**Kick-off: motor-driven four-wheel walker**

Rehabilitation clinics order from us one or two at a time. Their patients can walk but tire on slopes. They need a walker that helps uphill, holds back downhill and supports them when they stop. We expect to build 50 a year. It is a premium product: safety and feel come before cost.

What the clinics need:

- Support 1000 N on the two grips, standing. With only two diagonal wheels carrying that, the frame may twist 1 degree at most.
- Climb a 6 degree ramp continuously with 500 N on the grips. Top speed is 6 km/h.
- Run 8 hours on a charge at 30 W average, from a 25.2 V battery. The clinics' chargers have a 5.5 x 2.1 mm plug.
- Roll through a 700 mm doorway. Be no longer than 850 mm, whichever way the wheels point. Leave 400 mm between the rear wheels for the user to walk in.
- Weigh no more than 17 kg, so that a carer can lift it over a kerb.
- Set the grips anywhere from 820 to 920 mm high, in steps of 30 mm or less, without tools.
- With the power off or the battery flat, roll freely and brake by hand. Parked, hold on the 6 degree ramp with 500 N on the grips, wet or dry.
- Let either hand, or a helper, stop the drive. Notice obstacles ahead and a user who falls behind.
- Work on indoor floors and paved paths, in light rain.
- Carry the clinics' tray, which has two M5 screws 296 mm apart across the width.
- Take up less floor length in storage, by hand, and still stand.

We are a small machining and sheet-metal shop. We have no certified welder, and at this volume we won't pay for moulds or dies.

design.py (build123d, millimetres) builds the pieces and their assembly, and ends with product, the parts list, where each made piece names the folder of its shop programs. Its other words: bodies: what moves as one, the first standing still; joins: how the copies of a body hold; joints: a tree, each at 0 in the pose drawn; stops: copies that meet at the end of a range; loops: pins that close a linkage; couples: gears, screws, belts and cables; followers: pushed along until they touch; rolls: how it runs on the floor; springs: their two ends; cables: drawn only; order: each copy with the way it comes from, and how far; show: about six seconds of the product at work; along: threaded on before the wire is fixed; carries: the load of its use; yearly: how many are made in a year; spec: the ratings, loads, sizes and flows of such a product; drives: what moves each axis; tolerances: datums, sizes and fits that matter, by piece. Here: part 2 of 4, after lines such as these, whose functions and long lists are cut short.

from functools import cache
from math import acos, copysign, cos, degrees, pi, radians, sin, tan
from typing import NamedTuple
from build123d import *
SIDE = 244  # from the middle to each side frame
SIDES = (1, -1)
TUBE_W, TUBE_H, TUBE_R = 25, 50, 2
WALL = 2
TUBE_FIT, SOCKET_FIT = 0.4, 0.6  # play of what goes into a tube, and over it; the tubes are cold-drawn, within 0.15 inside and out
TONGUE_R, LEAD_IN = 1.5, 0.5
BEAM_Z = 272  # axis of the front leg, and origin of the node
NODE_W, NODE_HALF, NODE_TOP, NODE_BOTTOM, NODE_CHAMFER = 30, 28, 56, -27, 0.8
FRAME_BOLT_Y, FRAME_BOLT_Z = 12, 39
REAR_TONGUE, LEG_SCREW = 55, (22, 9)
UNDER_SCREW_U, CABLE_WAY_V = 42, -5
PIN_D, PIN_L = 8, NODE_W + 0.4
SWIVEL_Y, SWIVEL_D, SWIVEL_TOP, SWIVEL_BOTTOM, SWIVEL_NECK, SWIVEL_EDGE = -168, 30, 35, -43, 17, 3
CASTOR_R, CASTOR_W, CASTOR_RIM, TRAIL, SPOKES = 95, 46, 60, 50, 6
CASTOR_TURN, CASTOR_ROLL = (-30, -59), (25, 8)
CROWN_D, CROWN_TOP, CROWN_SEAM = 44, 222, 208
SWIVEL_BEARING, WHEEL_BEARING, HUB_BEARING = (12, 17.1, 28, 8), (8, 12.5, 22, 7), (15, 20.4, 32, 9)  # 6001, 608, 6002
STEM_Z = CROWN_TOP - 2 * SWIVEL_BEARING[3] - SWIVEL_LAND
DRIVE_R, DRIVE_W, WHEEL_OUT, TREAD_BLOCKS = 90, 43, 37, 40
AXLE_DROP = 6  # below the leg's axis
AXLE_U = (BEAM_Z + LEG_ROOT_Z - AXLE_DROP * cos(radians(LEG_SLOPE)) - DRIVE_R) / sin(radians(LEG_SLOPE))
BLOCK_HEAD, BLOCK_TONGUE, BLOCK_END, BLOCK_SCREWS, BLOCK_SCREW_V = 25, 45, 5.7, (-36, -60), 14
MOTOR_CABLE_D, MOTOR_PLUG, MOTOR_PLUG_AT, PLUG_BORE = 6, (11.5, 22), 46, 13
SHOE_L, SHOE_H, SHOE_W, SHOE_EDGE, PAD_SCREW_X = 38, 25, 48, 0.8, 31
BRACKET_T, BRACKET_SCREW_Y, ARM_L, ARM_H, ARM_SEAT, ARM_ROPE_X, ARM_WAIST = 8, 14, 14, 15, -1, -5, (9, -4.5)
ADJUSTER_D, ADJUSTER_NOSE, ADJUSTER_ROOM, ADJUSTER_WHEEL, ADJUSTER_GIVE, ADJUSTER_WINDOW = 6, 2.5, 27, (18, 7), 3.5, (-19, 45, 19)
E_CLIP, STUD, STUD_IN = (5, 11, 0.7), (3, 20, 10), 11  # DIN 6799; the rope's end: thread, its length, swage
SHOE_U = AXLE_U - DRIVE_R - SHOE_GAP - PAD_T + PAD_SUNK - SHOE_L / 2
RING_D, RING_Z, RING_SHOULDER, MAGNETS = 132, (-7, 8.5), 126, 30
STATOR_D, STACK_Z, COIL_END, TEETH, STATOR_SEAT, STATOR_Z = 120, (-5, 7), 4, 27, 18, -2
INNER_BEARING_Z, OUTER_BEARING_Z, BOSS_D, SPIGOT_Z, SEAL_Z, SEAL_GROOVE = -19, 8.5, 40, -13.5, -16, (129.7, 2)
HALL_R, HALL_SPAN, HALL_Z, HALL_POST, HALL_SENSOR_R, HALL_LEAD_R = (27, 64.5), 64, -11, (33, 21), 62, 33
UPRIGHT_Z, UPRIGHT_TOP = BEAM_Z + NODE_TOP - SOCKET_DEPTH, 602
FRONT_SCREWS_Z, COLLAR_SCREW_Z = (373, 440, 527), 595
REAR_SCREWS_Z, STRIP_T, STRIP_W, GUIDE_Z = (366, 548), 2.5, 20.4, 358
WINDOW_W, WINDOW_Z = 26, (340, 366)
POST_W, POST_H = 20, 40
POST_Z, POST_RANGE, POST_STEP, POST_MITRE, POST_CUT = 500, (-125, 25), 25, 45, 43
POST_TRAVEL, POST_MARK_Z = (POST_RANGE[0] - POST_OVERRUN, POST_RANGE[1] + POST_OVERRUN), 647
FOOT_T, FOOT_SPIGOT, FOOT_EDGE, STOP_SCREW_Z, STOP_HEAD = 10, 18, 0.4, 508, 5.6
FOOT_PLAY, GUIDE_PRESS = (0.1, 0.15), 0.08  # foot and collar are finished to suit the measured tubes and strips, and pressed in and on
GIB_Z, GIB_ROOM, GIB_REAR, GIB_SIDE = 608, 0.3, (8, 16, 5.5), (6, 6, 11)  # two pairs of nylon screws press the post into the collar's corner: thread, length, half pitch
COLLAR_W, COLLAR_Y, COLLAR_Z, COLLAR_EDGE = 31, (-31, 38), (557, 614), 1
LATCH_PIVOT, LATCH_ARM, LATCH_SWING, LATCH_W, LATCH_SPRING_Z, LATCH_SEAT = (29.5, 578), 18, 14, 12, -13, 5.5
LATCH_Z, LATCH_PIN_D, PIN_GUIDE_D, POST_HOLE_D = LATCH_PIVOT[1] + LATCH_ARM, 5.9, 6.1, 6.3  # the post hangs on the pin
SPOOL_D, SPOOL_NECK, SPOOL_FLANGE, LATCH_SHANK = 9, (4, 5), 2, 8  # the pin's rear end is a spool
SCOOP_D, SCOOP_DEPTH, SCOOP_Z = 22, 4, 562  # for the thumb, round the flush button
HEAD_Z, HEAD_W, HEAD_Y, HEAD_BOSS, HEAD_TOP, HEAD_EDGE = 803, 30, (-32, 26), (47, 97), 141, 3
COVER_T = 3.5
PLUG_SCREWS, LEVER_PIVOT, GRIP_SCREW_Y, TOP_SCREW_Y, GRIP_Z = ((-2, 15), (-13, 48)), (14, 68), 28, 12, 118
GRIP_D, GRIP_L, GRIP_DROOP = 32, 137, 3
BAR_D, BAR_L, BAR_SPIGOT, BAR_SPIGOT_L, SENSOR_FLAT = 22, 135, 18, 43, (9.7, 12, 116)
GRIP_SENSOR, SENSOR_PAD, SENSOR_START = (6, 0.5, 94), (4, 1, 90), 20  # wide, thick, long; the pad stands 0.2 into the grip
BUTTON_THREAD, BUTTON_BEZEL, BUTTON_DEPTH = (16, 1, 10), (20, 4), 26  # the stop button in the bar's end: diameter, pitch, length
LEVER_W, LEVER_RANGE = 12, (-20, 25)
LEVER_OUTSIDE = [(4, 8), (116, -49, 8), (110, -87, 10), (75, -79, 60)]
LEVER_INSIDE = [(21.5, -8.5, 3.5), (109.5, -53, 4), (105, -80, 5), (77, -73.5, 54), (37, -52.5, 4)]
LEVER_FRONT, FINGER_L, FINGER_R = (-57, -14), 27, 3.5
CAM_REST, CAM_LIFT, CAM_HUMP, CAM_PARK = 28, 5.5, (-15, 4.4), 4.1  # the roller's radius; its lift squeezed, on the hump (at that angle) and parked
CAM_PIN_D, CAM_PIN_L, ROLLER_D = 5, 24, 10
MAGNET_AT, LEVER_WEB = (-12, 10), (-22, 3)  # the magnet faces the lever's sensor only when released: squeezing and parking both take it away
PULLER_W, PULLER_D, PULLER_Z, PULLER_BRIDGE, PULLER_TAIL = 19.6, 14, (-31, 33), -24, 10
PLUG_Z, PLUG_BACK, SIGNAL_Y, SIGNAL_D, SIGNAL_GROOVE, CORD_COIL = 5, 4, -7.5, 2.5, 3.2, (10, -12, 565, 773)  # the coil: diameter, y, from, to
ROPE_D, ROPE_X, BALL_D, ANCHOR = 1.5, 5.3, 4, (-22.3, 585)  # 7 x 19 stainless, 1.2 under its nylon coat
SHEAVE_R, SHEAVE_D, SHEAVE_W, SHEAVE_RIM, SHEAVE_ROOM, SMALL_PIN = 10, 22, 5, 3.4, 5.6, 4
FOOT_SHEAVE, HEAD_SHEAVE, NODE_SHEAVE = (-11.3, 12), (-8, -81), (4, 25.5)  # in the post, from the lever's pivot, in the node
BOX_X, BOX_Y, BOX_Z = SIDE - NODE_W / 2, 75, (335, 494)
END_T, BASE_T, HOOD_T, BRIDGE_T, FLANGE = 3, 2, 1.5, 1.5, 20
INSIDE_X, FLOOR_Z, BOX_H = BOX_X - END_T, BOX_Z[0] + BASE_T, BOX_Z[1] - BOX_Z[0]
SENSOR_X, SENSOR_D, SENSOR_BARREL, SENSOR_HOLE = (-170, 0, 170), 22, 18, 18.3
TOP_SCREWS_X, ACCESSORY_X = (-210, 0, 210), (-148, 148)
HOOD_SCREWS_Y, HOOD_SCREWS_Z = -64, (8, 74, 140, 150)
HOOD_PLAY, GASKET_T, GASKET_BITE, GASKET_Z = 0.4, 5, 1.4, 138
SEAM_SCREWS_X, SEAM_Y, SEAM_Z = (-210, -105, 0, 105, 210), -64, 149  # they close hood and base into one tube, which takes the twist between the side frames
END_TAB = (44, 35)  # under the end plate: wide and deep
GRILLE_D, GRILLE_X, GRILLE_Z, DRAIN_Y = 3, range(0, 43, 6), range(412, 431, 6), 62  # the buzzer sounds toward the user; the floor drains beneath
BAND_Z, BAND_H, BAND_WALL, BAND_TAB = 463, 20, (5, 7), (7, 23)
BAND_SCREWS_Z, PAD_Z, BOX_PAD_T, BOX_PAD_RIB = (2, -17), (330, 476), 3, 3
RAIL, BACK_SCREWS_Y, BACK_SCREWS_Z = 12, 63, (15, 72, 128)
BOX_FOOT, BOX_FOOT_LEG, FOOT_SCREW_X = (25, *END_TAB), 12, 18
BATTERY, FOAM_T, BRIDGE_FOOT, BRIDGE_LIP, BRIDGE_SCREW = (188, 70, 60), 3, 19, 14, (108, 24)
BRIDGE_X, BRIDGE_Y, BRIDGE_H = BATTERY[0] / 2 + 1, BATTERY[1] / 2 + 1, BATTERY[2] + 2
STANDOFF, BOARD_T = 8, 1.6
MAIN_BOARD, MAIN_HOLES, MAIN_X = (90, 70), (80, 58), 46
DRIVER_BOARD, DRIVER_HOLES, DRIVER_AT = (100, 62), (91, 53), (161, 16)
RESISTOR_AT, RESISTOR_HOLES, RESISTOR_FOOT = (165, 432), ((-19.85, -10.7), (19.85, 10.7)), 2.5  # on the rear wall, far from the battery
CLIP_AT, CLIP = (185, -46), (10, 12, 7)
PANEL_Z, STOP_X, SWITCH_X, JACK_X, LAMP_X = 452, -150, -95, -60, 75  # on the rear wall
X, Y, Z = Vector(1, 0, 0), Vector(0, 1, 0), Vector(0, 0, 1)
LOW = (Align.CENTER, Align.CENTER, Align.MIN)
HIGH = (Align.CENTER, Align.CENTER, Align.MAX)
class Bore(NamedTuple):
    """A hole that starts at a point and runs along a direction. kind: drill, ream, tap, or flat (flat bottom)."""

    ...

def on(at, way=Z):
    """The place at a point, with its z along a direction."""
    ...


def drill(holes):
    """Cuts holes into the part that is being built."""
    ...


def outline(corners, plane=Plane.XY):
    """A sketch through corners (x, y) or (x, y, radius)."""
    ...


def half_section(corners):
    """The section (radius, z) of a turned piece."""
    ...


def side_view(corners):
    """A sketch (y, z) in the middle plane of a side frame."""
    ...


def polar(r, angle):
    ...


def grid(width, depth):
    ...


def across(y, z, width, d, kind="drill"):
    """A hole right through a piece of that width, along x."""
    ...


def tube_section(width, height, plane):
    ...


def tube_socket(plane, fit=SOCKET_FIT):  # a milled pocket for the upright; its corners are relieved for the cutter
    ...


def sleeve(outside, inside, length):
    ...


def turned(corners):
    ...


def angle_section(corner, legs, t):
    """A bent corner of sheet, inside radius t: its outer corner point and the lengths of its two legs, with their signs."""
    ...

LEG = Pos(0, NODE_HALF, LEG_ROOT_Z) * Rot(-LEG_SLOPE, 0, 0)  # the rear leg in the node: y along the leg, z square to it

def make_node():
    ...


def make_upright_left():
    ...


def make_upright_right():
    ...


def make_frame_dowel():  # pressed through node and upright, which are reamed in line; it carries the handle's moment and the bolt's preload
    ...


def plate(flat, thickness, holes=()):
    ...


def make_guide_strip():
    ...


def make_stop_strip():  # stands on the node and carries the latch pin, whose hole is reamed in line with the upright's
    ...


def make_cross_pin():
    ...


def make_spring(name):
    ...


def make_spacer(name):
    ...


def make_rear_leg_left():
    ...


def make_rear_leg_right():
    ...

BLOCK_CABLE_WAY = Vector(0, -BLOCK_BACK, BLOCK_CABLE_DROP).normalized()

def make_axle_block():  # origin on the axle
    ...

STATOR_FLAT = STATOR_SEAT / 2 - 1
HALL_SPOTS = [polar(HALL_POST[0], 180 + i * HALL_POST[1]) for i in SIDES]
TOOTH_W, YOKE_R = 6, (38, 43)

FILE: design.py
def make_stator_core():
    tip = STATOR_D / 2
    with BuildPart() as part:
        with BuildSketch(Plane.XY.offset(STACK_Z[0])):
            Circle(tip)
            Circle(tip - 2.5, mode=Mode.SUBTRACT)
            with PolarLocations(tip, TEETH, start_angle=180 / TEETH):
                Rectangle(8, 2.5, mode=Mode.SUBTRACT)
            with PolarLocations((YOKE_R[1] + tip) / 2 - 1, TEETH):
                Rectangle(tip - YOKE_R[1], TOOTH_W)
            Circle(YOKE_R[1])
            Circle(YOKE_R[0], mode=Mode.SUBTRACT)
        extrude(amount=STACK_Z[1] - STACK_Z[0])
        with BuildSketch():  # web
            Circle(YOKE_R[0])
            with PolarLocations(24, 5):
                Circle(8, mode=Mode.SUBTRACT)
        extrude(amount=2)
        with Locations((0, 0, STATOR_Z)):
            Cylinder(13, OUTER_BEARING_Z - 0.6 - STATOR_Z, align=LOW)
        with Locations([(x, y, HALL_Z) for x, y in HALL_SPOTS]):
            Cylinder(3.2, -HALL_Z, align=LOW)
        with BuildSketch():
            Circle(STATOR_SEAT / 2)
            with Locations((STATOR_FLAT, 0)):
                Rectangle(4, 20, align=(Align.MIN, Align.CENTER), mode=Mode.SUBTRACT)
        extrude(amount=12, both=True, mode=Mode.SUBTRACT)
        drill([Bore((x, y, HALL_Z), Z, 3, 7, "flat") for x, y in HALL_SPOTS])
    return part.part


def make_stator_winding():
    stack, middle = STACK_Z[1] - STACK_Z[0], sum(STACK_Z) / 2
    with BuildPart() as part:
        with BuildSketch(Plane.YZ.offset(YOKE_R[1] + 1), mode=Mode.PRIVATE) as turn:
            with Locations((0, middle)):
                RectangleRounded(TOOTH_W + 3.8, stack + 2 * COIL_END, 3)
                Rectangle(TOOTH_W + 0.2, stack + 0.2, mode=Mode.SUBTRACT)
        coil = extrude(turn.sketch, 12, mode=Mode.PRIVATE)
        with PolarLocations(0, TEETH):
            add(coil)
        with BuildSketch(Plane.XY.offset(STACK_Z[0] - 0.5)):  # the links from coil to coil
            Circle(YOKE_R[1] + 2)
            Circle(YOKE_R[1] - 2, mode=Mode.SUBTRACT)
        extrude(amount=-2.5)
    return part.part


def make_magnet_ring():
    with BuildPart() as part:
        with BuildSketch(Plane.XY.offset(RING_Z[0])):
            Circle(RING_D / 2)
            Circle(STATOR_D / 2 + 0.6, mode=Mode.SUBTRACT)
            with PolarLocations(STATOR_D / 2 + 1.5, MAGNETS):
                Rectangle(3.2, 1, mode=Mode.SUBTRACT)
        extrude(amount=RING_Z[1] - RING_Z[0])
    return part.part


def make_hall_board():
    with BuildPart() as part:
        with BuildSketch():
            Circle(HALL_R[1])
            Circle(HALL_R[0], mode=Mode.SUBTRACT)
            add(outline([(0, 0), polar(100, 180 - HALL_SPAN / 2), polar(100, 180 + HALL_SPAN / 2)]), mode=Mode.INTERSECT)
            with Locations(HALL_SPOTS):
                Circle(1.6, mode=Mode.SUBTRACT)
        extrude(amount=BOARD_T)
    return part.part


# ================================================================ post and height lock
POST_LENGTH = HEAD_Z + POST_CUT - POST_Z  # to the middle of the mitre
HEIGHT_HOLES = [Bore((0, POST_H / 2, LATCH_Z + (LATCH_PIN_D - POST_HOLE_D) / 2 - lift - POST_Z), -Y, POST_HOLE_D, WALL)
                for lift in range(POST_RANGE[0], POST_RANGE[1] + 1, POST_STEP)]
POST_HOLES = [Bore((0, POST_H / 2, STOP_SCREW_Z - POST_Z), -Y, 3.2, WALL), Bore((0, -POST_H / 2, POST_MARK_Z - POST_Z), Y, 3, WALL),
              across(*FOOT_SHEAVE, POST_W, SMALL_PIN + 0.2), *[across(y, HEAD_Z + z - POST_Z, POST_W, 5.1) for y, z in PLUG_SCREWS]]
POST_INSIDE = (POST_W - 2 * WALL - TUBE_FIT, POST_H - 2 * WALL - TUBE_FIT)


def post_notch():  # the foot's sheave looks out through the front wall
    with BuildSketch(Plane.XZ) as sketch:
        with Locations((ROPE_X, 0)):
            SlotCenterToCenter(2 * FOOT_SHEAVE[1] + SHEAVE_D, SHEAVE_W, rotation=90)
    return sketch.sketch


def make_post():
    with BuildPart() as part:
        extrude(tube_section(POST_W, POST_H, Plane.XY), POST_LENGTH + POST_H)
        split(bisect_by=Plane(origin=(0, 0, POST_LENGTH), z_dir=(0, *polar(-1, 90 - POST_MITRE))))
        extrude(post_notch(), POST_H, dir=-Y, mode=Mode.SUBTRACT)
        drill(POST_HOLES + HEIGHT_HOLES)
    return part.part


FOOT_SEAT = (POST_W - 2 * WALL + GUIDE_PRESS, POST_H - 2 * WALL + GUIDE_PRESS)
FOOT_HOLES = [Bore((0, FOOT_SEAT[1] / 2, STOP_SCREW_Z - POST_Z), -Y, 3, 8, "tap"), Bore((-FOOT_SEAT[0] / 2, *FOOT_SHEAVE), X, SMALL_PIN - 0.1, 11, "ream")]
FOOT_WINDOW, FOOT_WINDOW_Y = (11, 17, 4.2), 2
FOOT_ROOM = (ROPE_X - SHEAVE_ROOM / 2, FOOT_SHEAVE[0] + SHEAVE_D / 2 + 1.5)  # the inner corner of the sheave's room


def make_post_foot():
    with BuildPart() as part:
        with BuildSketch():
            RectangleRounded(TUBE_W - 2 * WALL - FOOT_PLAY[0], TUBE_H - 2 * (WALL + STRIP_T) - FOOT_PLAY[1], 2)
        extrude(amount=-FOOT_T)
        chamfer(part.edges().group_by(Axis.Z)[-1], FOOT_EDGE)
        with BuildSketch():
            RectangleRounded(*FOOT_SEAT, TONGUE_R)
        extrude(amount=FOOT_SPIGOT)
        chamfer(part.edges().group_by(Axis.Z)[-1], LEAD_IN)
        with BuildSketch():
            with Locations((0, FOOT_WINDOW_Y)):
                RectangleRounded(*FOOT_WINDOW)
        extrude(amount=FOOT_SPIGOT, both=True, mode=Mode.SUBTRACT)
        chamfer(part.edges().group_by(Axis.Z)[0], LEAD_IN)
        with Locations(FOOT_ROOM):
            Box(POST_W, POST_H, FOOT_SPIGOT, align=(Align.MIN, Align.MAX, Align.MIN), mode=Mode.SUBTRACT)
        drill(FOOT_HOLES)
    return part.part


PLUG_HOLES = [across(y, z, POST_INSIDE[0], 5, "tap") for y, z in PLUG_SCREWS]


def make_post_plug():  # takes the head's screws; the puller's tail passes behind it
    half = POST_INSIDE[1] / 2 - 1
    with BuildPart() as part:
        extrude(side_view([(-half, PLUG_Z, 1), (PLUG_BACK, PLUG_Z, 1), (PLUG_BACK, POST_CUT - PLUG_BACK, 1), (-half, POST_CUT + half, 1)]), POST_INSIDE[0] / 2, both=True)
        with Locations((POST_INSIDE[0] / 2, SIGNAL_Y, 0)):  # groove for the sensors' cord
            Box(2 * SIGNAL_GROOVE, SIGNAL_GROOVE, 2 * POST_CUT, align=LOW, mode=Mode.SUBTRACT)
        drill(PLUG_HOLES)
    return part.part


COLLAR_HOLES = [Bore((0, COLLAR_Y[0], COLLAR_SCREW_Z - UPRIGHT_TOP), Y, 3.4, 7), Bore((0, COLLAR_Y[0], COLLAR_SCREW_Z - UPRIGHT_TOP), Y, 6.5, 2.3, "flat", True),
                Bore((-COLLAR_W / 2, LATCH_PIVOT[0], LATCH_PIVOT[1] - UPRIGHT_TOP), X, 4, 27.1, "tap", True)]
LATCH_ROOM = LATCH_W / 2 + 0.3, 3.2  # half width and corner radius
GIB_HOLES = [*[Bore((i * GIB_REAR[2], COLLAR_Y[1], GIB_Z - UPRIGHT_TOP), -Y, GIB_REAR[0], COLLAR_Y[1] - POST_H / 2 + 1, "tap") for i in SIDES],
             *[Bore((-COLLAR_W / 2, i * GIB_SIDE[2], GIB_Z - UPRIGHT_TOP), X, GIB_SIDE[0], (COLLAR_W - POST_W) / 2, "tap") for i in SIDES]]


def collar_window():  # the post lies on its front and left faces; the corners are relieved for the cutter
    with BuildSketch() as sketch:
        with Locations((-GIB_ROOM / 2, GIB_ROOM / 2)):
            RectangleRounded(POST_W + GIB_ROOM, POST_H + GIB_ROOM, 2.6)
            with GridLocations(POST_W + GIB_ROOM - 4.6, POST_H + GIB_ROOM - 4.6, 2, 2):
                Circle(2.6)
    return sketch.sketch


def make_collar():
    low, high = (z - UPRIGHT_TOP for z in COLLAR_Z)
    half, corner = LATCH_ROOM
    with BuildPart() as part:
        with BuildSketch(Plane.XY.offset(low)) as section:
            with Locations((0, sum(COLLAR_Y) / 2)):
                Rectangle(COLLAR_W, COLLAR_Y[1] - COLLAR_Y[0])
            chamfer(section.vertices(), COLLAR_EDGE)
        extrude(amount=high - low)
        chamfer(part.edges().group_by(Axis.Z)[0] + part.edges().group_by(Axis.Z)[-1], COLLAR_EDGE)
        extrude(tube_socket(Plane.XY, -GUIDE_PRESS), low, mode=Mode.SUBTRACT)
        chamfer(part.faces().sort_by(Axis.Z)[0].inner_wires()[0].edges(), LEAD_IN)
        extrude(collar_window(), high, mode=Mode.SUBTRACT)
        room = outline([(-half, low), (half, low), (half, 0, corner), (-half, 0, corner)], Plane.XZ.offset(-COLLAR_Y[1]))  # for the latch
        extrude(room, COLLAR_Y[1] - POST_H / 2, dir=-Y, mode=Mode.SUBTRACT)
        with Locations(on((0, COLLAR_Y[1], SCOOP_Z - UPRIGHT_TOP), -Y)):
            Cylinder(SCOOP_D / 2, SCOOP_DEPTH, align=LOW, mode=Mode.SUBTRACT)
        drill(COLLAR_HOLES + GIB_HOLES)
    return part.part


SPOOL_L = SPOOL_NECK[1] + 2 * SPOOL_FLANGE
LATCH_PIN_L = SPOOL_L + LATCH_SHANK
LATCH_PIN = [(0, 0), (SPOOL_D / 2, 0), (SPOOL_D / 2, SPOOL_FLANGE), (SPOOL_NECK[0] / 2, SPOOL_FLANGE), (SPOOL_NECK[0] / 2, SPOOL_L - SPOOL_FLANGE),
             (SPOOL_D / 2, SPOOL_L - SPOOL_FLANGE), (SPOOL_D / 2, SPOOL_L), (LATCH_PIN_D / 2, SPOOL_L), (LATCH_PIN_D / 2, LATCH_PIN_L - 0.5),
             (LATCH_PIN_D / 2 - 0.5, LATCH_PIN_L), (0, LATCH_PIN_L)]


def make_latch_pin():  # slides square to the load, so that neither leaning nor lifting drives it out
    return turned(LATCH_PIN)


LATCH_FACE = TUBE_H / 2 - LATCH_PIVOT[0]
LATCH_TAIL, LATCH_BUTTON = COLLAR_Z[0] + 1 - LATCH_PIVOT[1], COLLAR_Y[1] - LATCH_PIVOT[0]
LATCH_HEEL = (LATCH_FACE - LATCH_TAIL * sin(radians(LATCH_SWING))) / cos(radians(LATCH_SWING))  # meets the upright when pressed
LATCH_FORK = SPOOL_NECK[0] / 2 + 0.1, LATCH_ARM - 2.8, 1.6  # half width, floor and corner radius
LATCH_HOLES = [across(0, 0, LATCH_W, 4.2), Bore((0, LATCH_FACE, LATCH_SPRING_Z), Y, 5.5, LATCH_SEAT - LATCH_FACE, "flat", True)]


def make_latch():  # a rocker whose fork draws the pin; origin on its pivot
    tip, (half, floor, corner) = SPOOL_NECK[1] / 2 - 0.05, LATCH_FORK
    with BuildPart() as part:
        with BuildSketch(Plane.YZ):
            add(outline([(-tip, LATCH_ARM), (-0.9, 12, 4.2), (-4.3, 2, 3), (LATCH_HEEL, LATCH_TAIL), (LATCH_BUTTON, LATCH_TAIL, 2), (LATCH_BUTTON, -9, 3), (5, 2, 4.2),
                         (tip, 11, 4.2), (tip, LATCH_ARM)]))
            with Locations((0, LATCH_ARM)):
                Circle(tip)
        extrude(amount=LATCH_W / 2, both=True)
        extrude(outline([(-half, floor, corner), (half, floor, corner), (half, 30), (-half, 30)], Plane.XZ), 5, both=True, mode=Mode.SUBTRACT)
        drill(LATCH_HOLES)
    return part.part


# ================================================================ handle: origin on the post's axis, at the head's lower edge
SPLIT_X = COVER_T - HEAD_W / 2
HEAD_SIDE_HOLES = [across(*LEVER_PIVOT, HEAD_W, PIN_D, "ream"), *[across(y, z, HEAD_W, 5.1) for y, z in (*PLUG_SCREWS, (GRIP_SCREW_Y, GRIP_Z))]]
GRIP_WAY, GRIP_UP = Vector(0, *polar(1, -GRIP_DROOP)), Vector(0, *polar(1, 90 - GRIP_DROOP))
BAR_SEAT = Vector(0, GRIP_SCREW_Y, GRIP_Z) + GRIP_WAY * (HEAD_BOSS[0] - GRIP_SCREW_Y)
TOP_SEAT = BAR_SEAT + GRIP_WAY * (TOP_SCREW_Y - HEAD_BOSS[0]) + GRIP_UP * 19.5
HEAD_END_HOLES = [Bore(tuple(BAR_SEAT), -GRIP_WAY, BAR_SPIGOT, HEAD_BOSS[0] + 3, "ream", True, BAR_SPIGOT + 1), Bore(tuple(TOP_SEAT), -GRIP_UP, 5.1, 15),
                  Bore(tuple(TOP_SEAT + GRIP_UP * 4), -GRIP_UP, 10.5, 4, "flat", True)]
GROOVE_DEPTH = (CAM_PIN_L - POST_W) / 2 + 0.3


@cache
def head_skin():
    with BuildPart() as part:
        boss = [(BAR_SEAT.Y + (z - BAR_SEAT.Z) * tan(radians(GRIP_DROOP)), z, 3.5) for z in (HEAD_BOSS[1], HEAD_TOP)]
        extrude(side_view([(HEAD_Y[0], 0, 4), (HEAD_Y[1], 0, 8), (HEAD_Y[1], HEAD_BOSS[1], 15), *boss, (HEAD_Y[0], HEAD_TOP, 38)]), HEAD_W / 2, both=True)
        fillet(part.edges().group_by(Axis.X)[0] + part.edges().group_by(Axis.X)[-1], HEAD_EDGE)
    return part.part


def cam_groove():
    with BuildSketch(Plane.YZ) as sketch:
        with Locations((LEVER_PIVOT[0], LEVER_PIVOT[1] + CAM_REST + CAM_LIFT / 2)):
            SlotCenterToCenter(CAM_LIFT + 1, CAM_PIN_D + 0.25, rotation=90)
    return sketch.sketch


def head_room():
    """The post's seat and the room for the lever, open below and to the rear."""
    seat = (POST_H + TUBE_FIT) / 2
    return side_view([(-seat, -10), (-seat, 64, 5), (-26, 72, 5), (-26, 134, 20), (0, 134, 4.5), (0, 107, 2), (23, 107, 5), (44, 92), (60, 92), (60, 35), (seat, 35), (seat, -10)])


def make_head():
    with BuildPart() as part:
        add(head_skin())
        split(bisect_by=Plane.YZ.offset(SPLIT_X))
        extrude(Pos(POST_W / 2, 0, 0) * head_room(), HEAD_W, dir=-X, mode=Mode.SUBTRACT)
        extrude(cam_groove(), POST_W / 2 + GROOVE_DEPTH, dir=X, mode=Mode.SUBTRACT)
        drill(HEAD_SIDE_HOLES + HEAD_END_HOLES)
    return part.part


def make_head_cover():
    seat = POST_H / 2 - 0.05
    with BuildPart() as part:
        add(head_skin())
        split(bisect_by=Plane.YZ.offset(SPLIT_X), keep=Keep.BOTTOM)
        extrude(Pos(SPLIT_X, 0, 0) * side_view([(-seat, 4, 3), (seat, 4, 3), (seat, 106, 3), (-seat, 106, 3)]), -POST_W / 2 - SPLIT_X, dir=X)  # bears on the post
        extrude(cam_groove(), POST_W / 2 + GROOVE_DEPTH, dir=-X, mode=Mode.SUBTRACT)
        drill(HEAD_SIDE_HOLES)
    return part.part


LEVER_HOLES = [across(0, 0, LEVER_W, PIN_D + 0.03, "ream"), Bore((LEVER_W / 2, *MAGNET_AT), -X, 6.1, 3, "flat", True)]


def roller_at(angle, lift):
    """The roller's centre on the lever's cam, at an angle of the lever."""
    return polar(CAM_REST + lift, 90 - angle)


def make_brake_lever():  # origin on its pivot
    ramp = [roller_at(k * LEVER_RANGE[1], k * CAM_LIFT) for k in (1.3, 1, 0)]
    hump = Edge.make_three_point_arc(ramp[-1], roller_at(*CAM_HUMP), roller_at(LEVER_RANGE[0], CAM_PARK))
    nose, nose_r = tuple(hump.arc_center)[:2], hump.radius - ROLLER_D / 2
    flank = tuple(Vector(nose) + Vector(polar(nose_r, 150)))[:2]
    park = radians(-LEVER_RANGE[0])  # parked, the loop's front bar lies on the head's back
    front = [((HEAD_Y[1] - LEVER_PIVOT[0] - z * sin(park)) / cos(park), z, r) for z, r in zip(LEVER_FRONT, (8, 4))]
    to_plug = (sum(LEVER_PIVOT) - POST_CUT) * cos(radians(POST_MITRE)) - FINGER_R  # squeezed, a finger lies on the plug's top
    finger = polar(FINGER_L, 180 + POST_MITRE - LEVER_RANGE[1] - degrees(acos(to_plug / FINGER_L)))
    with BuildPart() as part:
        with BuildSketch(Plane.YZ) as sketch:
            add(outline([LEVER_WEB, (-9, 0), (12, 0), (12, 10), *ramp, nose, flank]))  # cam: an even ramp to brake, a round nose to park behind
            SlotArc(Edge.make_three_point_arc(*ramp), ROLLER_D, mode=Mode.SUBTRACT)
            with Locations(nose):
                Circle(nose_r)
            Circle(9)
            SlotCenterPoint((finger[0] / 2, finger[1] / 2), finger, 2 * FINGER_R)
            add(outline([(0, -9), *front[::-1], *LEVER_OUTSIDE[::-1]]))
            fillet([sketch.vertices().sort_by_distance(near)[0] for near in ((12, 4, 0), (-20, 6, 0), (-9, -2, 0))], 3.2)
            add(outline(LEVER_INSIDE), mode=Mode.SUBTRACT)
        extrude(amount=LEVER_W / 2, both=True)
        drill(LEVER_HOLES)
    return part.part


PULLER_GAP = LEVER_W / 2 + 0.2, 3.2  # half width and corner radius
PULLER_FORK = SHEAVE_ROOM / 2, HEAD_SHEAVE[1] + SHEAVE_D / 2 + 1.2, 2.6  # half width, roof and corner radius
PULLER_HOLES = [across(0, CAM_REST, PULLER_W, CAM_PIN_D - 0.02, "ream"), across(*HEAD_SHEAVE, PULLER_TAIL, SMALL_PIN - 0.02, "ream")]


def make_puller():  # a stirrup round the lever; its tail carries a sheave inside the post
    (gap, corner), (half, roof, bend), (y, z) = PULLER_GAP, PULLER_FORK, HEAD_SHEAVE
    front, back = -PULLER_D / 2, PULLER_TAIL - PULLER_D / 2
    with BuildPart() as part:
        extrude(side_view([(front, PULLER_Z[1], 3), (front, z + 14, 6.2), (y - 5, z + 4, 4), (y - 5, z - 6, 4), (back, z - 6, 4), (back, PULLER_Z[0] - 4, 6.2),
                           (-front, PULLER_Z[0] + 1, 3), (-front, PULLER_Z[1], 3)]), PULLER_W / 2, both=True)
        with Locations([(i * PULLER_TAIL, 0, PULLER_Z[0]) for i in SIDES]):
            Box(PULLER_TAIL, POST_H, 100, align=HIGH, mode=Mode.SUBTRACT)
        extrude(outline([(-half, z - 10), (half, z - 10), (half, roof, bend), (-half, roof, bend)], Plane.XZ), POST_H, both=True, mode=Mode.SUBTRACT)
        extrude(outline([(-gap, PULLER_BRIDGE, corner), (gap, PULLER_BRIDGE, corner), (gap, 50), (-gap, 50)], Plane.XZ), PULLER_D, both=True, mode=Mode.SUBTRACT)
        with BuildSketch(Plane.YZ):
            with Locations((0, -CAM_LIFT / 2)):
                SlotCenterToCenter(CAM_LIFT + 1, PIN_D + 0.1, rotation=90)
        extrude(amount=PULLER_W, both=True, mode=Mode.SUBTRACT)
        drill(PULLER_HOLES)
    return part.part


GRIP_BAR = [(0, -BAR_SPIGOT_L), (BAR_SPIGOT / 2 - 0.8, -BAR_SPIGOT_L), (BAR_SPIGOT / 2 - 0.02, 0.8 - BAR_SPIGOT_L), (BAR_SPIGOT / 2 - 0.02, 0), (BAR_D / 2, 0),
            (BAR_D / 2, BAR_L - 0.5), (BAR_D / 2 - 0.5, BAR_L), (0, BAR_L)]
BAR_BORES = [Bore((0, 0, BAR_L), -Z, BUTTON_THREAD[0] - BUTTON_THREAD[1], BAR_L - 12, blind=True), Bore((0, 0, -BAR_SPIGOT_L), Z, 6, BAR_SPIGOT_L + 11),
             Bore((0, 0, BAR_L), -Z, BUTTON_THREAD[0], BUTTON_THREAD[2] + 3, "flat")]  # the last is tapped for the stop button
BAR_HOLES = [across(0, GRIP_SCREW_Y - HEAD_BOSS[0], BAR_SPIGOT, 5, "tap"), Bore((0, BAR_SPIGOT / 2, TOP_SCREW_Y - HEAD_BOSS[0]), -Y, 5, 7, "tap"),
             Bore((0, SENSOR_FLAT[0], SENSOR_FLAT[1] + 5), -Y, 4, 4)]


def make_grip_bar():  # z rearward, y up
    with BuildPart() as part:
        revolve(half_section(GRIP_BAR), Axis.Z)
        with Locations((0, SENSOR_FLAT[0], SENSOR_FLAT[1])):  # flat for the grip sensor
            Box(BAR_D, 2, SENSOR_FLAT[2] - SENSOR_FLAT[1], align=(Align.CENTER, Align.MIN, Align.MIN), mode=Mode.SUBTRACT)
        drill(BAR_BORES + BAR_HOLES)
    return part.part


def make_grip():
    return turned([(BAR_D / 2, 0), (GRIP_D / 2 + 0.5, 0, 2), (GRIP_D / 2 - 0.5, 25, 100), (GRIP_D / 2 + 1, 85, 300), (GRIP_D / 2, GRIP_L - 5, 13), (BAR_D / 2 + 1, GRIP_L), (BAR_D / 2, GRIP_L)])


def sensor_pad_flat():
    with BuildSketch() as sketch:
        RectangleRounded(SENSOR_PAD[0], SENSOR_PAD[2], 1)
    return sketch.sketch


def make_sensor_pad():  # leads the hand's pressure from the grip onto the sensing middle of the strip
    return plate(sensor_pad_flat(), SENSOR_PAD[1])


# ================================================================ box: origin in the middle of its underside
SENSOR_Z = BOX_H / 2
FLOOR_X, FLOOR_FRONT = INSIDE_X - 2, HOOD_T + 0.2 - BOX_Y
TOP_RAIL = (0, BOX_H - HOOD_T - RAIL / 2)
CLINCH = {3: (4.2, 6.3, 1.5), 4: (5.4, 7.9, 2)}  # clinch nuts by thread: hole, outside, height
CLINCH_D, SEAM_NUT_D, SEAM_HOLE_D = CLINCH[3][0], CLINCH[4][0], 5
DRIVER_SPOTS = [(s * DRIVER_AT[0] + x, DRIVER_AT[1] + y) for s in SIDES for y, x in grid(*DRIVER_HOLES)]
MAIN_SPOTS = [(s * MAIN_X + x, y) for s in SIDES for x, y in grid(*MAIN_HOLES)]
BRIDGE_SPOTS = grid(2 * BRIDGE_SCREW[0], 2 * BRIDGE_SCREW[1])
RESISTOR_SPOTS = [(RESISTOR_AT[0] + x, RESISTOR_AT[1] + z) for x, z in RESISTOR_HOLES]
FOOT_SPOTS = [(s * (INSIDE_X - FOOT_SCREW_X), i * FRAME_BOLT_Y) for s in SIDES for i in SIDES]
FLOOR_HOLES = [*[(*p, CLINCH_D) for p in DRIVER_SPOTS], *[(*p, 3.6) for p in BRIDGE_SPOTS], *[(*p, 5.8) for p in FOOT_SPOTS],
               *[(x, SEAM_Y, SEAM_HOLE_D) for x in SEAM_SCREWS_X], *[(x, DRAIN_Y, GRILLE_D) for x in (GRILLE_X[0], GRILLE_X[-1])]]

PANEL_HOLES = [*[(x, PANEL_Z, d) for x, d in ((0, SENSOR_HOLE), (STOP_X, 22.3), (JACK_X, 8.2), (LAMP_X, 8.2))], *[(*p, CLINCH_D) for p in RESISTOR_SPOTS],
               *[(x, BOX_Z[0] + SEAM_Z, SEAM_HOLE_D) for x in SEAM_SCREWS_X], *[(x, z, GRILLE_D) for x in GRILLE_X for z in GRILLE_Z]]
HOOD_TOP_HOLES = [*[(x, 3.6) for x in TOP_SCREWS_X], *[(x, 5.5) for x in ACCESSORY_X]]
SWITCH_CUTOUT = (19.2, 12.9)
BACK_FLANGE_Z, HOOD_FLANGE_Z, HOOD_LIP = (2 * BASE_T + 1, GASKET_Z - 1), (BASE_T + 2 * HOOD_T + 1, BOX_H - 2 * HOOD_T - 1), 17
HOOD_X, HOOD_BACK, EAR_Z = INSIDE_X - HOOD_PLAY, BOX_Y - BASE_T, BACK_FLANGE_Z[1] + BASE_T
HOOD_NOTCH = (INSIDE_X - GASKET_T + GASKET_BITE, HOOD_BACK - 2 * HOOD_T - 1)
HOOD_RELIEF_Y = 3 * HOOD_T - BOX_Y  # behind it the side flanges reach down past the bottom flange


def make_box_base():  # floor and rear wall
    neck = INSIDE_X - 2 * BASE_T
    with BuildPart() as part:
        extrude(side_view(angle_section((BOX_Y, 0), (FLOOR_FRONT - BOX_Y, BOX_H), BASE_T)), neck, both=True)
        front, back = FLOOR_FRONT + 2, BOX_Y - 2 * BASE_T - 2
        extrude(outline([(-FLOOR_X, front), (FLOOR_X, front), (FLOOR_X, back), (-FLOOR_X, back)]), BASE_T, dir=Z)
        for s in SIDES:
            extrude(outline(angle_section((s * INSIDE_X, BOX_Y), (-s * 10, -FLANGE), BASE_T), Plane.XY.offset(BACK_FLANGE_Z[0])), BACK_FLANGE_Z[1] - BACK_FLANGE_Z[0], dir=Z)
        with Locations((0, BOX_Y - BASE_T / 2, EAR_Z)):  # above its flanges the wall reaches the end plates
            Box(2 * HOOD_X, BASE_T, BOX_H - EAR_Z, align=LOW)
        drill([Bore((x, y, 0), Z, d, BASE_T) for x, y, d in FLOOR_HOLES])
        drill([Bore((x, BOX_Y, z - BOX_Z[0]), -Y, d, BASE_T) for x, z, d in PANEL_HOLES])
        drill([Bore((s * INSIDE_X, BACK_SCREWS_Y, z), X * -s, CLINCH_D, BASE_T) for s in SIDES for z in BACK_SCREWS_Z])
        with Locations((SWITCH_X, BOX_Y, PANEL_Z - BOX_Z[0])):
            Box(SWITCH_CUTOUT[0], 3 * BASE_T, SWITCH_CUTOUT[1], mode=Mode.SUBTRACT)
    return part.part


def make_box_hood():  # its four front corners are sealed from within
    t, neck, top, (low, high) = HOOD_T, HOOD_X - 2 * HOOD_T, BOX_H - HOOD_T, HOOD_FLANGE_Z
    with BuildPart() as part:
        extrude(side_view(angle_section((-BOX_Y, BOX_H), (BOX_Y, -SENSOR_Z), t)), neck, both=True)
        extrude(side_view(angle_section((-BOX_Y, BASE_T), (FLANGE, SENSOR_Z), t)), neck, both=True)  # its bottom flange lies on the floor
        extrude(side_view(angle_section((HOOD_BACK, BOX_H), (-BOX_Y, -HOOD_LIP), t)), HOOD_NOTCH[0], both=True)
        front = 2 * t + 1 - BOX_Y
        extrude(outline([(-HOOD_X, front), (HOOD_X, front), (HOOD_X, HOOD_NOTCH[1]), (-HOOD_X, HOOD_NOTCH[1])], Plane.XY.offset(top)), t, dir=Z)
        for s in SIDES:
            extrude(outline(angle_section((s * HOOD_X, -BOX_Y), (-s * 10, FLANGE), t), Plane.XY.offset(low)), high - low, dir=Z)
            with Locations((s * (HOOD_X - t / 2), HOOD_RELIEF_Y, 0)):
                Box(t, FLANGE - BOX_Y - HOOD_RELIEF_Y, low, align=(Align.CENTER, Align.MIN, Align.MIN))
        drill([Bore((x, *at), way, SEAM_NUT_D, t) for x in SEAM_SCREWS_X for at, way in (((SEAM_Y, BASE_T), Z), ((HOOD_BACK, SEAM_Z), -Y))])
        drill([Bore((x, -BOX_Y, SENSOR_Z), Y, SENSOR_HOLE, t) for x in SENSOR_X])
        drill([Bore((x, 0, BOX_H), -Z, d, t) for x, d in HOOD_TOP_HOLES])
        drill([Bore((s * HOOD_X, HOOD_SCREWS_Y, z), X * -s, CLINCH_D, t) for s in SIDES for z in HOOD_SCREWS_Z])
    return part.part


BAND_SPOTS = [(i * (TUBE_H + BAND_WALL[1]) / 2, z) for i in SIDES for z in BAND_SCREWS_Z]


def end_plate_flat():
    with BuildSketch() as sketch:
        Rectangle(2 * BOX_Y, BOX_H, align=(Align.CENTER, Align.MIN))
        Rectangle(*END_TAB, align=(Align.CENTER, Align.MAX))  # the frame bolts clamp this tab between node and foot
        fillet(sketch.vertices(), 3)
        with Locations([(i * FRAME_BOLT_Y, BEAM_Z + FRAME_BOLT_Z - BOX_Z[0]) for i in SIDES]):
            Circle(2.9, mode=Mode.SUBTRACT)
        with Locations([(HOOD_SCREWS_Y, z) for z in HOOD_SCREWS_Z] + [(BACK_SCREWS_Y, z) for z in BACK_SCREWS_Z]):
            Circle(1.8, mode=Mode.SUBTRACT)
        with Locations([TOP_RAIL] + [(y, BAND_Z + z - BOX_Z[0]) for y, z in BAND_SPOTS]):
            Circle(2.25, mode=Mode.SUBTRACT)
        with Locations((0, sum(WINDOW_Z) / 2 - BOX_Z[0])):
            RectangleRounded(WINDOW_W, WINDOW_Z[1] - WINDOW_Z[0], 6, mode=Mode.SUBTRACT)
    return sketch.sketch


def make_end_plate():
    return plate(end_plate_flat(), END_T)


def end_gasket_flat():
    front, back, top, notch = FLANGE + 0.5 - BOX_Y, BOX_Y - BASE_T, BOX_H - HOOD_T + GASKET_BITE, TOP_RAIL[1] - RAIL / 2
    return outline([(front, GASKET_Z), (back, GASKET_Z), (back, top), (RAIL / 2, top), (RAIL / 2, notch), (-RAIL / 2, notch), (-RAIL / 2, top), (front, top)])


def rear_gasket_flat():
    half, top = INSIDE_X - GASKET_T, BOX_H - HOOD_LIP + GASKET_BITE
    return outline([(-half, GASKET_Z), (half, GASKET_Z), (half, top), (-half, top)])


def make_end_gasket():  # closed-cell foam on the end plate; the hood's top presses into its edge
    return plate(end_gasket_flat(), GASKET_T)


def make_rear_gasket():  # closed-cell foam on the rear wall; the hood's lip presses into its edge
    return plate(rear_gasket_flat(), GASKET_T)


RAIL_HOLES = [*[Bore((s * INSIDE_X, 0, 0), X * -s, 4, 10.5, "tap", True) for s in SIDES], *[Bore((x, 0, RAIL / 2), -Z, 3, 8, "tap", True) for x in TOP_SCREWS_X],
              *[Bore((x, 0, RAIL / 2), -Z, 5, 7, "tap", True) for x in ACCESSORY_X]]


def make_top_rail():
    with BuildPart() as part:
        Box(2 * INSIDE_X, RAIL, RAIL)
        drill(RAIL_HOLES)
    return part.part


BAND_FOOT, BAND_GAP = BOX_X - SIDE, TUBE_H + TUBE_FIT
BAND_HOLES = [Bore((BAND_FOOT, y, z), X, 4, *((9, "tap", True) if abs(z) < BAND_H / 2 else (BAND_TAB[0], "tap"))) for y, z in BAND_SPOTS]


def make_box_band():  # origin on the upright's axis, x outward
    out = TUBE_W / 2 + BAND_WALL[0]
    with BuildPart() as part:
        extrude(outline([(BAND_FOOT, BAND_H / 2), (out, BAND_H / 2), (out, -BAND_H / 2), (BAND_FOOT + BAND_TAB[0], -BAND_H / 2),
                         (BAND_FOOT + BAND_TAB[0], -BAND_TAB[1]), (BAND_FOOT, -BAND_TAB[1])], Plane.XZ), TUBE_H / 2 + BAND_WALL[1], both=True)
        fillet([e for e in part.edges().filter_by(Axis.X) if e.length < 10 and e.center().Z < -BAND_H / 2 - 1], 2)
        chamfer(part.edges().group_by(Axis.X)[-1], 1)
        with Locations((TUBE_W / 2, 0, 0)):
            Box(2 * TUBE_W, BAND_GAP, 4 * BAND_H, align=(Align.MAX, Align.CENTER, Align.CENTER), mode=Mode.SUBTRACT)
        drill(BAND_HOLES)
    return part.part


def box_pad_flat():
    width, window, rib = TUBE_H - 4, WINDOW_W - 2, BOX_PAD_RIB
    sill, lintel, band = WINDOW_Z[0] + 1, WINDOW_Z[1] - 1, BAND_Z - BAND_H / 2
    with BuildSketch() as sketch:
        with Locations((0, sum(PAD_Z) / 2 - BOX_Z[0])):
            RectangleRounded(width, PAD_Z[1] - PAD_Z[0], 3)
        with Locations((0, sum(WINDOW_Z) / 2 - BOX_Z[0])):  # its lip guards the cables
            RectangleRounded(window, lintel - sill, 5, mode=Mode.SUBTRACT)
            with GridLocations((width + window) / 2, 0, 2, 1):  # only ribs are left, so the rubber has room to spread
                RectangleRounded((width - window) / 2 - 2 * rib, lintel - sill, 1, mode=Mode.SUBTRACT)
        for low, high in ((PAD_Z[0] + rib, sill - rib), (lintel + rib, band - rib), (band, PAD_Z[1] - rib)):
            with Locations((0, (low + high) / 2 - BOX_Z[0])):
                RectangleRounded(width - 2 * rib, high - low, 1, mode=Mode.SUBTRACT)
    return sketch.sketch


def make_box_pad():
    return plate(box_pad_flat(), BOX_PAD_T)


BOX_FOOT_HOLES = [*[Bore((0, i * FRAME_BOLT_Y, BEAM_Z + FRAME_BOLT_Z - BOX_Z[0]), -X, 5, BOX_FOOT_LEG, "tap") for i in SIDES],
                  *[Bore((-FOOT_SCREW_X, i * FRAME_BOLT_Y, 0), -Z, 5, BOX_FOOT_LEG, "tap") for i in SIDES]]


def make_box_foot():
    (wide, deep, high), leg = BOX_FOOT, BOX_FOOT_LEG
    with BuildPart() as part:
        extrude(outline([(0, 0), (-wide, 0), (-wide, -leg), (-leg, -leg), (-leg, -high), (0, -high)], Plane.XZ), deep / 2, both=True)
        drill(BOX_FOOT_HOLES)
    return part.part


def make_battery_bridge():  # holds the pack down and carries two boards
    t, top = BRIDGE_T, BRIDGE_H + BRIDGE_T
    with BuildPart() as part:
        for s in SIDES:
            extrude(outline(angle_section((s * (BRIDGE_X + t), top), (-s * (BRIDGE_X + t), -top / 2), t), Plane.XZ), BRIDGE_Y - t - 1, both=True)
            extrude(outline(angle_section((s * BRIDGE_X, 0), (s * BRIDGE_FOOT, top / 2), t), Plane.XZ), BRIDGE_Y - t - 1, both=True)
            extrude(side_view(angle_section((s * (BRIDGE_Y + t), top), (-s * 10, -BRIDGE_LIP), t)), BRIDGE_X - t - 1, both=True)
        drill([Bore((x, y, top), -Z, CLINCH_D, t) for x, y in MAIN_SPOTS] + [Bore((x, y, 0), Z, CLINCH_D, t) for x, y in BRIDGE_SPOTS])
    return part.part


def battery_pad_flat():
    with BuildSketch() as sketch:
        RectangleRounded(BATTERY[0] - 6, BATTERY[1] - 6, 5)
    return sketch.sketch


def make_battery_pad():
    return plate(battery_pad_flat(), FOAM_T)


def board(size, holes):
    with BuildPart() as part:
        with BuildSketch():
            RectangleRounded(*size, 2)
            with GridLocations(*holes, 2, 2):
                Circle(1.6, mode=Mode.SUBTRACT)
        extrude(amount=BOARD_T)
    return part.part


def make_power_board():
    return board(MAIN_BOARD, MAIN_HOLES)


def make_control_board():
    return board(MAIN_BOARD, MAIN_HOLES)


def make_driver_board():
    return board(DRIVER_BOARD, DRIVER_HOLES)


# ================================================================ bought parts
def screw(standard, d, length):
    r, key = d / 2, {3: 2, 4: 2.5, 5: 3, 6: 4, 8: 5}[d]
    shank = [(0, -length), (r - 0.12 * d, -length), (r, 0.12 * d - length)]
    head = {"ISO7380": lambda a, h: [(r, 0), (a, 0), (a, 0.15 * h), (0.9 * a, 0.42 * h), (0.7 * a, 0.77 * h), (0.42 * a, h), (0, h)],
            "ISO7045": lambda a, h: [(r, 0), (a, 0), (a, 0.45 * h), (0.57 * a, h), (0, h)],
            "ISO4762": lambda a, h: [(r, 0), (a, 0), (a, 0.9 * h), (0.9 * a, h), (0, h)],
            "ISO10642": lambda a, h: [(r, r - a), (a, 0), (0, 0)],
            "ISO4026": lambda a, h: [(r, 0), (0, 0)]}[standard]
    a, h = {"ISO7380": (0.875 * d if d == 8 else 0.95 * d, 0.55 * d), "ISO7045": (STOP_HEAD / 2, 2.4), "ISO4762": (0.75 * d + 0.5, d), "ISO10642": (1.12 * d, 0), "ISO4026": (r, 0)}[standard]
    with BuildPart() as part:
        revolve(half_section(shank + head(a, h)), Axis.Z)
        with BuildSketch(Plane.XY.offset(h)):
            RegularPolygon(key / 2 if standard != "ISO4026" else d / 4, 6, major_radius=False)
        extrude(amount=-0.38 * d, mode=Mode.SUBTRACT)
    return part.part


def nut(d, flats, height, collar=0):
    with BuildPart() as part:
        with BuildSketch():
            RegularPolygon(flats / 2, 6, major_radius=False)
        extrude(amount=height)
        if collar:
            Cylinder(0.46 * flats, height + collar, align=LOW)
        Hole(d / 2)
    return part.part


def dowel(d, length):
    return turned([(0, 0), (d / 2 - 0.4, 0), (d / 2, 0.5), (d / 2, length - 0.5), (d / 2 - 0.4, length), (0, length)])


def bearing_rings(bore, land, outside, width):
    return sleeve(land, bore, width), sleeve(outside, land + 0.6, width)


def block(length, width, height, edge=0):
    with BuildPart() as part:
        Box(length, width, height, align=LOW)
        if edge:
            fillet(part.edges(), edge)
    return part.part


def make_hub_seal():  # stretched onto its groove
    with BuildPart() as part:
        Torus(SEAL_GROOVE[0] / 2 + 0.75, 0.75)
    return part.part


def make_range_sensor():
    return turned([(0, 0.5), (7.5, 0.5), (7.5, 1), (SENSOR_D / 2 - 0.5, 1), (SENSOR_D / 2, 0.5), (SENSOR_D / 2, 0), (SENSOR_BARREL / 2, 0), (SENSOR_BARREL / 2, -20),
                   (4, -20), (4, -25), (0, -25)])


def make_stop_button():
    return turned([(0, 24), (15, 24, 5), (15, 15), (8, 13), (8, 6), (14, 6), (14, 0), (11, 0), (11, -14), (9.5, -14), (9.5, -30), (0, -30)])


def make_handle_stop_button():  # its cap lies within a guard ring
    (d, _, length), (bezel, high) = BUTTON_THREAD, BUTTON_BEZEL
    return turned([(0, high + 1), (d / 2 - 1, high + 1, 1), (d / 2 - 1, high - 1), (d / 2, high - 1), (d / 2, high), (bezel / 2, high, 1.5), (bezel / 2, 0), (d / 2, 0),
                   (d / 2, -length), (d / 2 - 1, -length), (d / 2 - 1, -BUTTON_DEPTH), (0, -BUTTON_DEPTH)])


def make_main_switch():
    with BuildPart() as part:
        Box(19, 12.7, 11, align=HIGH)
        Box(7.8, 4.8, 17, align=HIGH)
        Box(21, 15, 2, align=LOW)
        extrude(outline([(-8.3, 2), (8.3, 2), (8.3, 5), (-8.3, 3)], Plane.XZ), 5, both=True)
    return part.part


def make_charge_socket():
    return turned([(2.8, 2), (5, 2), (5, 0), (4, 0), (4, -8), (3.25, -8), (3.25, -13), (0, -13), (0, -7), (2.8, -7)])


def make_status_lamp():
    return turned([(0, 4), (2.5, 4, 2), (2.5, 1.5), (5, 1), (5, 0), (4, 0), (4, -12), (0, -12)])


def make_brake_resistor():
    with BuildPart() as part:
        Box(50, 14, 15, align=LOW)
        Box(50, 29, RESISTOR_FOOT, align=LOW)
        with Locations((0, 0, 8)):
            Cylinder(1.2, 70, rotation=(0, 90, 0))
        Box(20, 8, 19, align=LOW)  # thermal cut-out
        drill([Bore((x, y, 0), Z, 3.2, RESISTOR_FOOT) for x, y in RESISTOR_HOLES])
    return part.part


def make_cable_clip():
    with BuildPart() as part:
        Box(*CLIP, align=LOW)
        drill([across(0, CLIP[2] / 2, CLIP[0], SIGNAL_D)])
    return part.part


def make_sheave():
    half = [(SMALL_PIN / 2 + 0.03, SHEAVE_W / 2), (4, SHEAVE_W / 2), (4, SHEAVE_RIM / 2), (SHEAVE_D / 2, SHEAVE_RIM / 2), (SHEAVE_D / 2, 1.2), (SHEAVE_R - ROPE_D / 2, 0.6)]
    return turned([*half, *[(r, -z) for r, z in half[::-1]]])


def make_rope_ball():
    with BuildPart() as part:
        Sphere(BALL_D / 2)
    return part.part


def make_rope_stud():
    d, length, swage = STUD
    return turned([(0, 0), (d / 2 - 0.4, 0), (d / 2, 0.4), (d / 2, length), (1.4, length), (1.4, length + swage), (0, length + swage)])


def make_adjuster_clip():
    groove, outside, thickness = E_CLIP
    with BuildPart() as part:
        with BuildSketch():
            Circle(outside / 2)
            Circle(groove / 2, mode=Mode.SUBTRACT)
            Rectangle(outside, 0.82 * groove, align=(Align.MIN, Align.CENTER), mode=Mode.SUBTRACT)
        extrude(amount=thickness)
    return part.part


def make_motor_plug():  # either half of the pair
    d, length = MOTOR_PLUG
    return turned([(0, 0), (d / 2, 0), (d / 2, length - 7), (MOTOR_CABLE_D / 2 + 0.5, length), (0, length)])


def make_clinch_nut(d):
    hole, outside, height = CLINCH[d]
    return turned([(d / 2, -0.9), (hole / 2, -0.9), (hole / 2, 0), (outside / 2, 0), (outside / 2, height), (d / 2, height)])


SCREWS = {  # name: standard, diameter, length; all that hold the frame, wheels, latches and handles go in with thread lock
    "Strip screw": ("ISO7380", 3, 4), "Collar screw": ("ISO7380", 3, 8), "Stop screw": ("ISO7045", 3, 8), "Leg screw": ("ISO7380", 5, 12),
    "Clamp screw": ("ISO4762", 5, 20), "Pad screw, thread lock": ("ISO7380", 4, 35), "Bracket screw": ("ISO7380", 4, 10),
    "Socket screw": ("ISO7380", 4, 10), "Pivot screw, thread lock": ("ISO7380", 5, 12), "Knob screw, thread lock": ("ISO7380", 5, 20), "Axle bolt": ("ISO7380", 8, 75),
    "Cover screw, thread lock": ("ISO10642", 3, 10), "Hall screw": ("ISO7380", 3, 6), "Head screw, thread lock": ("ISO7380", 5, 12), "Top screw": ("ISO7380", 5, 16),
    "Frame bolt": ("ISO7380", 5, 45), "Foot screw": ("ISO7380", 5, 12), "Band screw": ("ISO7380", 4, 10), "Rail screw": ("ISO7380", 4, 12), "Seam screw": ("ISO7380", 4, 8),
    "Box screw": ("ISO7380", 3, 8), "Hood screw": ("ISO7380", 3, 8), "Board screw": ("ISO7380", 3, 6), "Resistor screw": ("ISO7380", 3, 6), "Latch pivot": ("ISO4026", 4, 25)}
PINS = {"Node pin": TUBE_W - 1, "Shoe pin": SHOE_H - 1, "Foot pin": POST_W, "Puller pin": PULLER_TAIL}  # lengths

# ================================================================ places, left side first
BEAM = [Pos(s * SIDE, 0, BEAM_Z) for s in SIDES]
REAR = [beam * LEG for beam in BEAM]
AXLE = [rear * Pos(0, AXLE_U, -AXLE_DROP) for rear in REAR]
HUB = [axle * Plane((s * WHEEL_OUT, 0, 0), Y, X * s).location for s, axle in zip(SIDES, AXLE)]
SHOE = [rear * Pos(0, SHOE_U, 0) * Rot(0, 90 - 90 * s, 0) for s, rear in zip(SIDES, REAR)]
FORK = [Pos(s * SIDE, SWIVEL_Y, 0) * Rot(0, 0, turn) for s, turn in zip(SIDES, CASTOR_TURN)]
WHEEL = [fork * Plane((0, TRAIL, CASTOR_R), Y, X * -s).location * Rot(0, 0, roll) for s, fork, roll in zip(SIDES, FORK, CASTOR_ROLL)]  # axle nuts outboard
COLUMN = [Pos(s * SIDE, 0, 0) for s in SIDES]
OUTWARD = [column * Rot(0, 0, 90 - 90 * s) for s, column in zip(SIDES, COLUMN)]
LATCH = [column * Pos(0, *LATCH_PIVOT) for column in COLUMN]
HEAD = [column * Pos(0, 0, HEAD_Z) for column in COLUMN]
LEVER = [head * Pos(0, *LEVER_PIVOT) for head in HEAD]
BAR = [head * Plane(BAR_SEAT, -X, GRIP_WAY).location for head in HEAD]
BOX = Pos(0, 0, BOX_Z[0])
FLOOR = Pos(0, 0, FLOOR_Z)
POWER, CONTROL = (FLOOR * Pos(s * MAIN_X, 0, BRIDGE_H + STANDOFF) for s in (-1, 1))
DRIVER = [BOX * Pos(s * DRIVER_AT[0], DRIVER_AT[1], STANDOFF) * Rot(0, 0, -90 * s) for s in SIDES]
CLIPS = [FLOOR * Pos(s * CLIP_AT[0], CLIP_AT[1]) for s in SIDES]
RESISTOR = Plane((RESISTOR_AT[0], BOX_Y - BASE_T, RESISTOR_AT[1]), X, -Y).location
ROPE_END = [shoe * Plane((ARM_ROPE_X, -ARM_L / 2 - ADJUSTER_NOSE, 0), X, Y).location for shoe in SHOE]
SHEAVES = [{"foot": column * Pos(ROPE_X, FOOT_SHEAVE[0], POST_Z + FOOT_SHEAVE[1]), "head": lever * Pos(0, *HEAD_SHEAVE), "node": beam * Pos(0, *NODE_SHEAVE)}
           for column, lever, beam in zip(COLUMN, LEVER, BEAM)]
SENSORS = [*[BOX * on((x, -BOX_Y, SENSOR_Z), -Y) for x in SENSOR_X], on((0, BOX_Y, PANEL_Z), Y)]
STOP_BUTTON, MAIN_SWITCH, CHARGE_SOCKET, LAMP = (Plane((x, BOX_Y, PANEL_Z), X, Y).location for x in (STOP_X, SWITCH_X, JACK_X, LAMP_X))


def each(frames, *places):
    """The places on the left side, then on the right."""
    return [frame * place for frame in frames for place in places or [Location()]]


def both_faces(y, z, width):
    return [on((s * width / 2, y, z), X * s) for s in SIDES]


def up(*heights):
    return [Pos(0, 0, z) for z in heights]


def put(shape, places):
    return [place * shape for place in places]


def bolts(name, places):
    return put(screw(*SCREWS[name]), places)


if __name__ == "__main__":
    swivel_inner, swivel_outer = bearing_rings(*SWIVEL_BEARING)
    wheel_inner, wheel_outer = bearing_rings(*WHEEL_BEARING)
    hub_inner, hub_outer = bearing_rings(*HUB_BEARING)
    swivel_seats = each(FORK, *up(CROWN_TOP - SWIVEL_BEARING[3], STEM_Z))
    wheel_seats = each(WHEEL, *up(CASTOR_W / 2 - WHEEL_BEARING[3], -CASTOR_W / 2))
    hub_seats = each(HUB, *up(OUTER_BEARING_Z, INNER_BEARING_Z))
    cross_pin, end_plate = make_cross_pin(), make_end_plate()
    board_spots = [*[BOX * Pos(x, y, 0) for x, y in DRIVER_SPOTS], *[FLOOR * Pos(x, y, BRIDGE_H) for x, y in MAIN_SPOTS]]
    flange_spots = [(s, y, z, t) for y, zs, t in ((BACK_SCREWS_Y, BACK_SCREWS_Z, BASE_T), (HOOD_SCREWS_Y, HOOD_SCREWS_Z, HOOD_PLAY + HOOD_T)) for s in SIDES for z in zs]
    flange_screws = [BOX * on((s * BOX_X, y, z), X * s) for s, y, z, _ in flange_spots]
    seam_screws = [BOX * on((x, *at), way) for at, way in (((SEAM_Y, 0), -Z), ((BOX_Y, SEAM_Z), Y)) for x in SEAM_SCREWS_X]
    assembly = Compound(children=[
        *put(make_node(), BEAM),  # Node
        COLUMN[0] * Pos(0, 0, UPRIGHT_Z) * make_upright_left(),  # Upright left-1
        COLUMN[1] * Pos(0, 0, UPRIGHT_Z) * make_upright_right(),  # Upright right-1
        *put(make_frame_dowel(), each(OUTWARD, *[on((NODE_W / 2, i * FRAME_BOLT_Y, BEAM_Z + FRAME_BOLT_Z), -X) for i in SIDES])),  # Frame dowel
        *put(make_sheave(), [place * on((0, 0, 0), X) for side in SHEAVES for place in side.values()]),  # Sheave
        *put(dowel(SMALL_PIN, PINS["Node pin"]), each(BEAM, on((-PINS["Node pin"] / 2, *NODE_SHEAVE), X))),  # Node pin
        *put(make_spacer("Sheave spacer"), each(BEAM, *both_faces(*NODE_SHEAVE, SHEAVE_W + TUBE_FIT))),  # Sheave spacer
        *put(make_rope_ball(), each(COLUMN, Pos(ROPE_X, *ANCHOR))),  # Rope ball
        *put(make_guide_strip(), each(COLUMN, Plane.XZ.location * Pos(0, GUIDE_Z, TUBE_H / 2 - WALL - STRIP_T))),  # Guide strip
        *put(make_stop_strip(), each(COLUMN, Plane.XZ.location * Pos(0, UPRIGHT_Z, WALL - TUBE_H / 2))),  # Stop strip
        *bolts("Strip screw", each(COLUMN, *[on((0, i * TUBE_H / 2, z), Y * i) for i, zs in ((-1, FRONT_SCREWS_Z), (1, REAR_SCREWS_Z)) for z in zs])),  # Strip screw
        *put(make_collar(), each(COLUMN, *up(UPRIGHT_TOP))),  # Collar
        *bolts("Collar screw", each(COLUMN, on((0, COLLAR_Y[0] + COLLAR_HOLES[1].depth, COLLAR_SCREW_Z), -Y))),  # Collar screw
        *put(screw("ISO4026", *GIB_REAR[:2]), each(COLUMN, *[on((i * GIB_REAR[2], POST_H / 2 + GIB_REAR[1], GIB_Z), Y) for i in SIDES])),  # Rear gib screw
        *put(screw("ISO4026", *GIB_SIDE[:2]), each(COLUMN, *[on((-POST_W / 2 - GIB_SIDE[1], i * GIB_SIDE[2], GIB_Z), -X) for i in SIDES])),  # Side gib screw
        *put(make_latch(), LATCH),  # Latch
        *put(make_latch_pin(), each(LATCH, on((0, LATCH_FACE + SPOOL_L, LATCH_ARM), -Y))),  # Latch pin
        *bolts("Latch pivot", each(LATCH, on((1 - COLLAR_W / 2, 0, 0), -X))),  # Latch pivot
        *put(make_spring("Latch spring"), each(LATCH, on((0, LATCH_FACE, LATCH_SPRING_Z), Y))),  # Latch spring
        REAR[0] * make_rear_leg_left(),  # Rear leg left-1
        REAR[1] * make_rear_leg_right(),  # Rear leg right-1
        *put(make_axle_block(), AXLE),  # Axle block
        *bolts("Leg screw", [rear * place for s, rear in zip(SIDES, REAR) for place in (*both_faces(*LEG_SCREW, TUBE_W), on((0, UNDER_SCREW_U, -TUBE_H / 2), -Z), *[on((-s * TUBE_W / 2, AXLE_U + u, BLOCK_SCREW_V), X * -s) for u in BLOCK_SCREWS])]),  # Leg screw
        *put(make_motor_plug(), each(AXLE, on(BLOCK_CABLE_WAY * -MOTOR_PLUG_AT, BLOCK_CABLE_WAY))),  # Motor plug
        *put(make_motor_plug(), each(AXLE, on(BLOCK_CABLE_WAY * -MOTOR_PLUG_AT, -BLOCK_CABLE_WAY))),  # Motor socket
        *put(sleeve(PLUG_BORE, *MOTOR_PLUG), each(AXLE, on(BLOCK_CABLE_WAY * (MOTOR_PLUG[1] / 2 - MOTOR_PLUG_AT), -BLOCK_CABLE_WAY))),  # Plug wrap
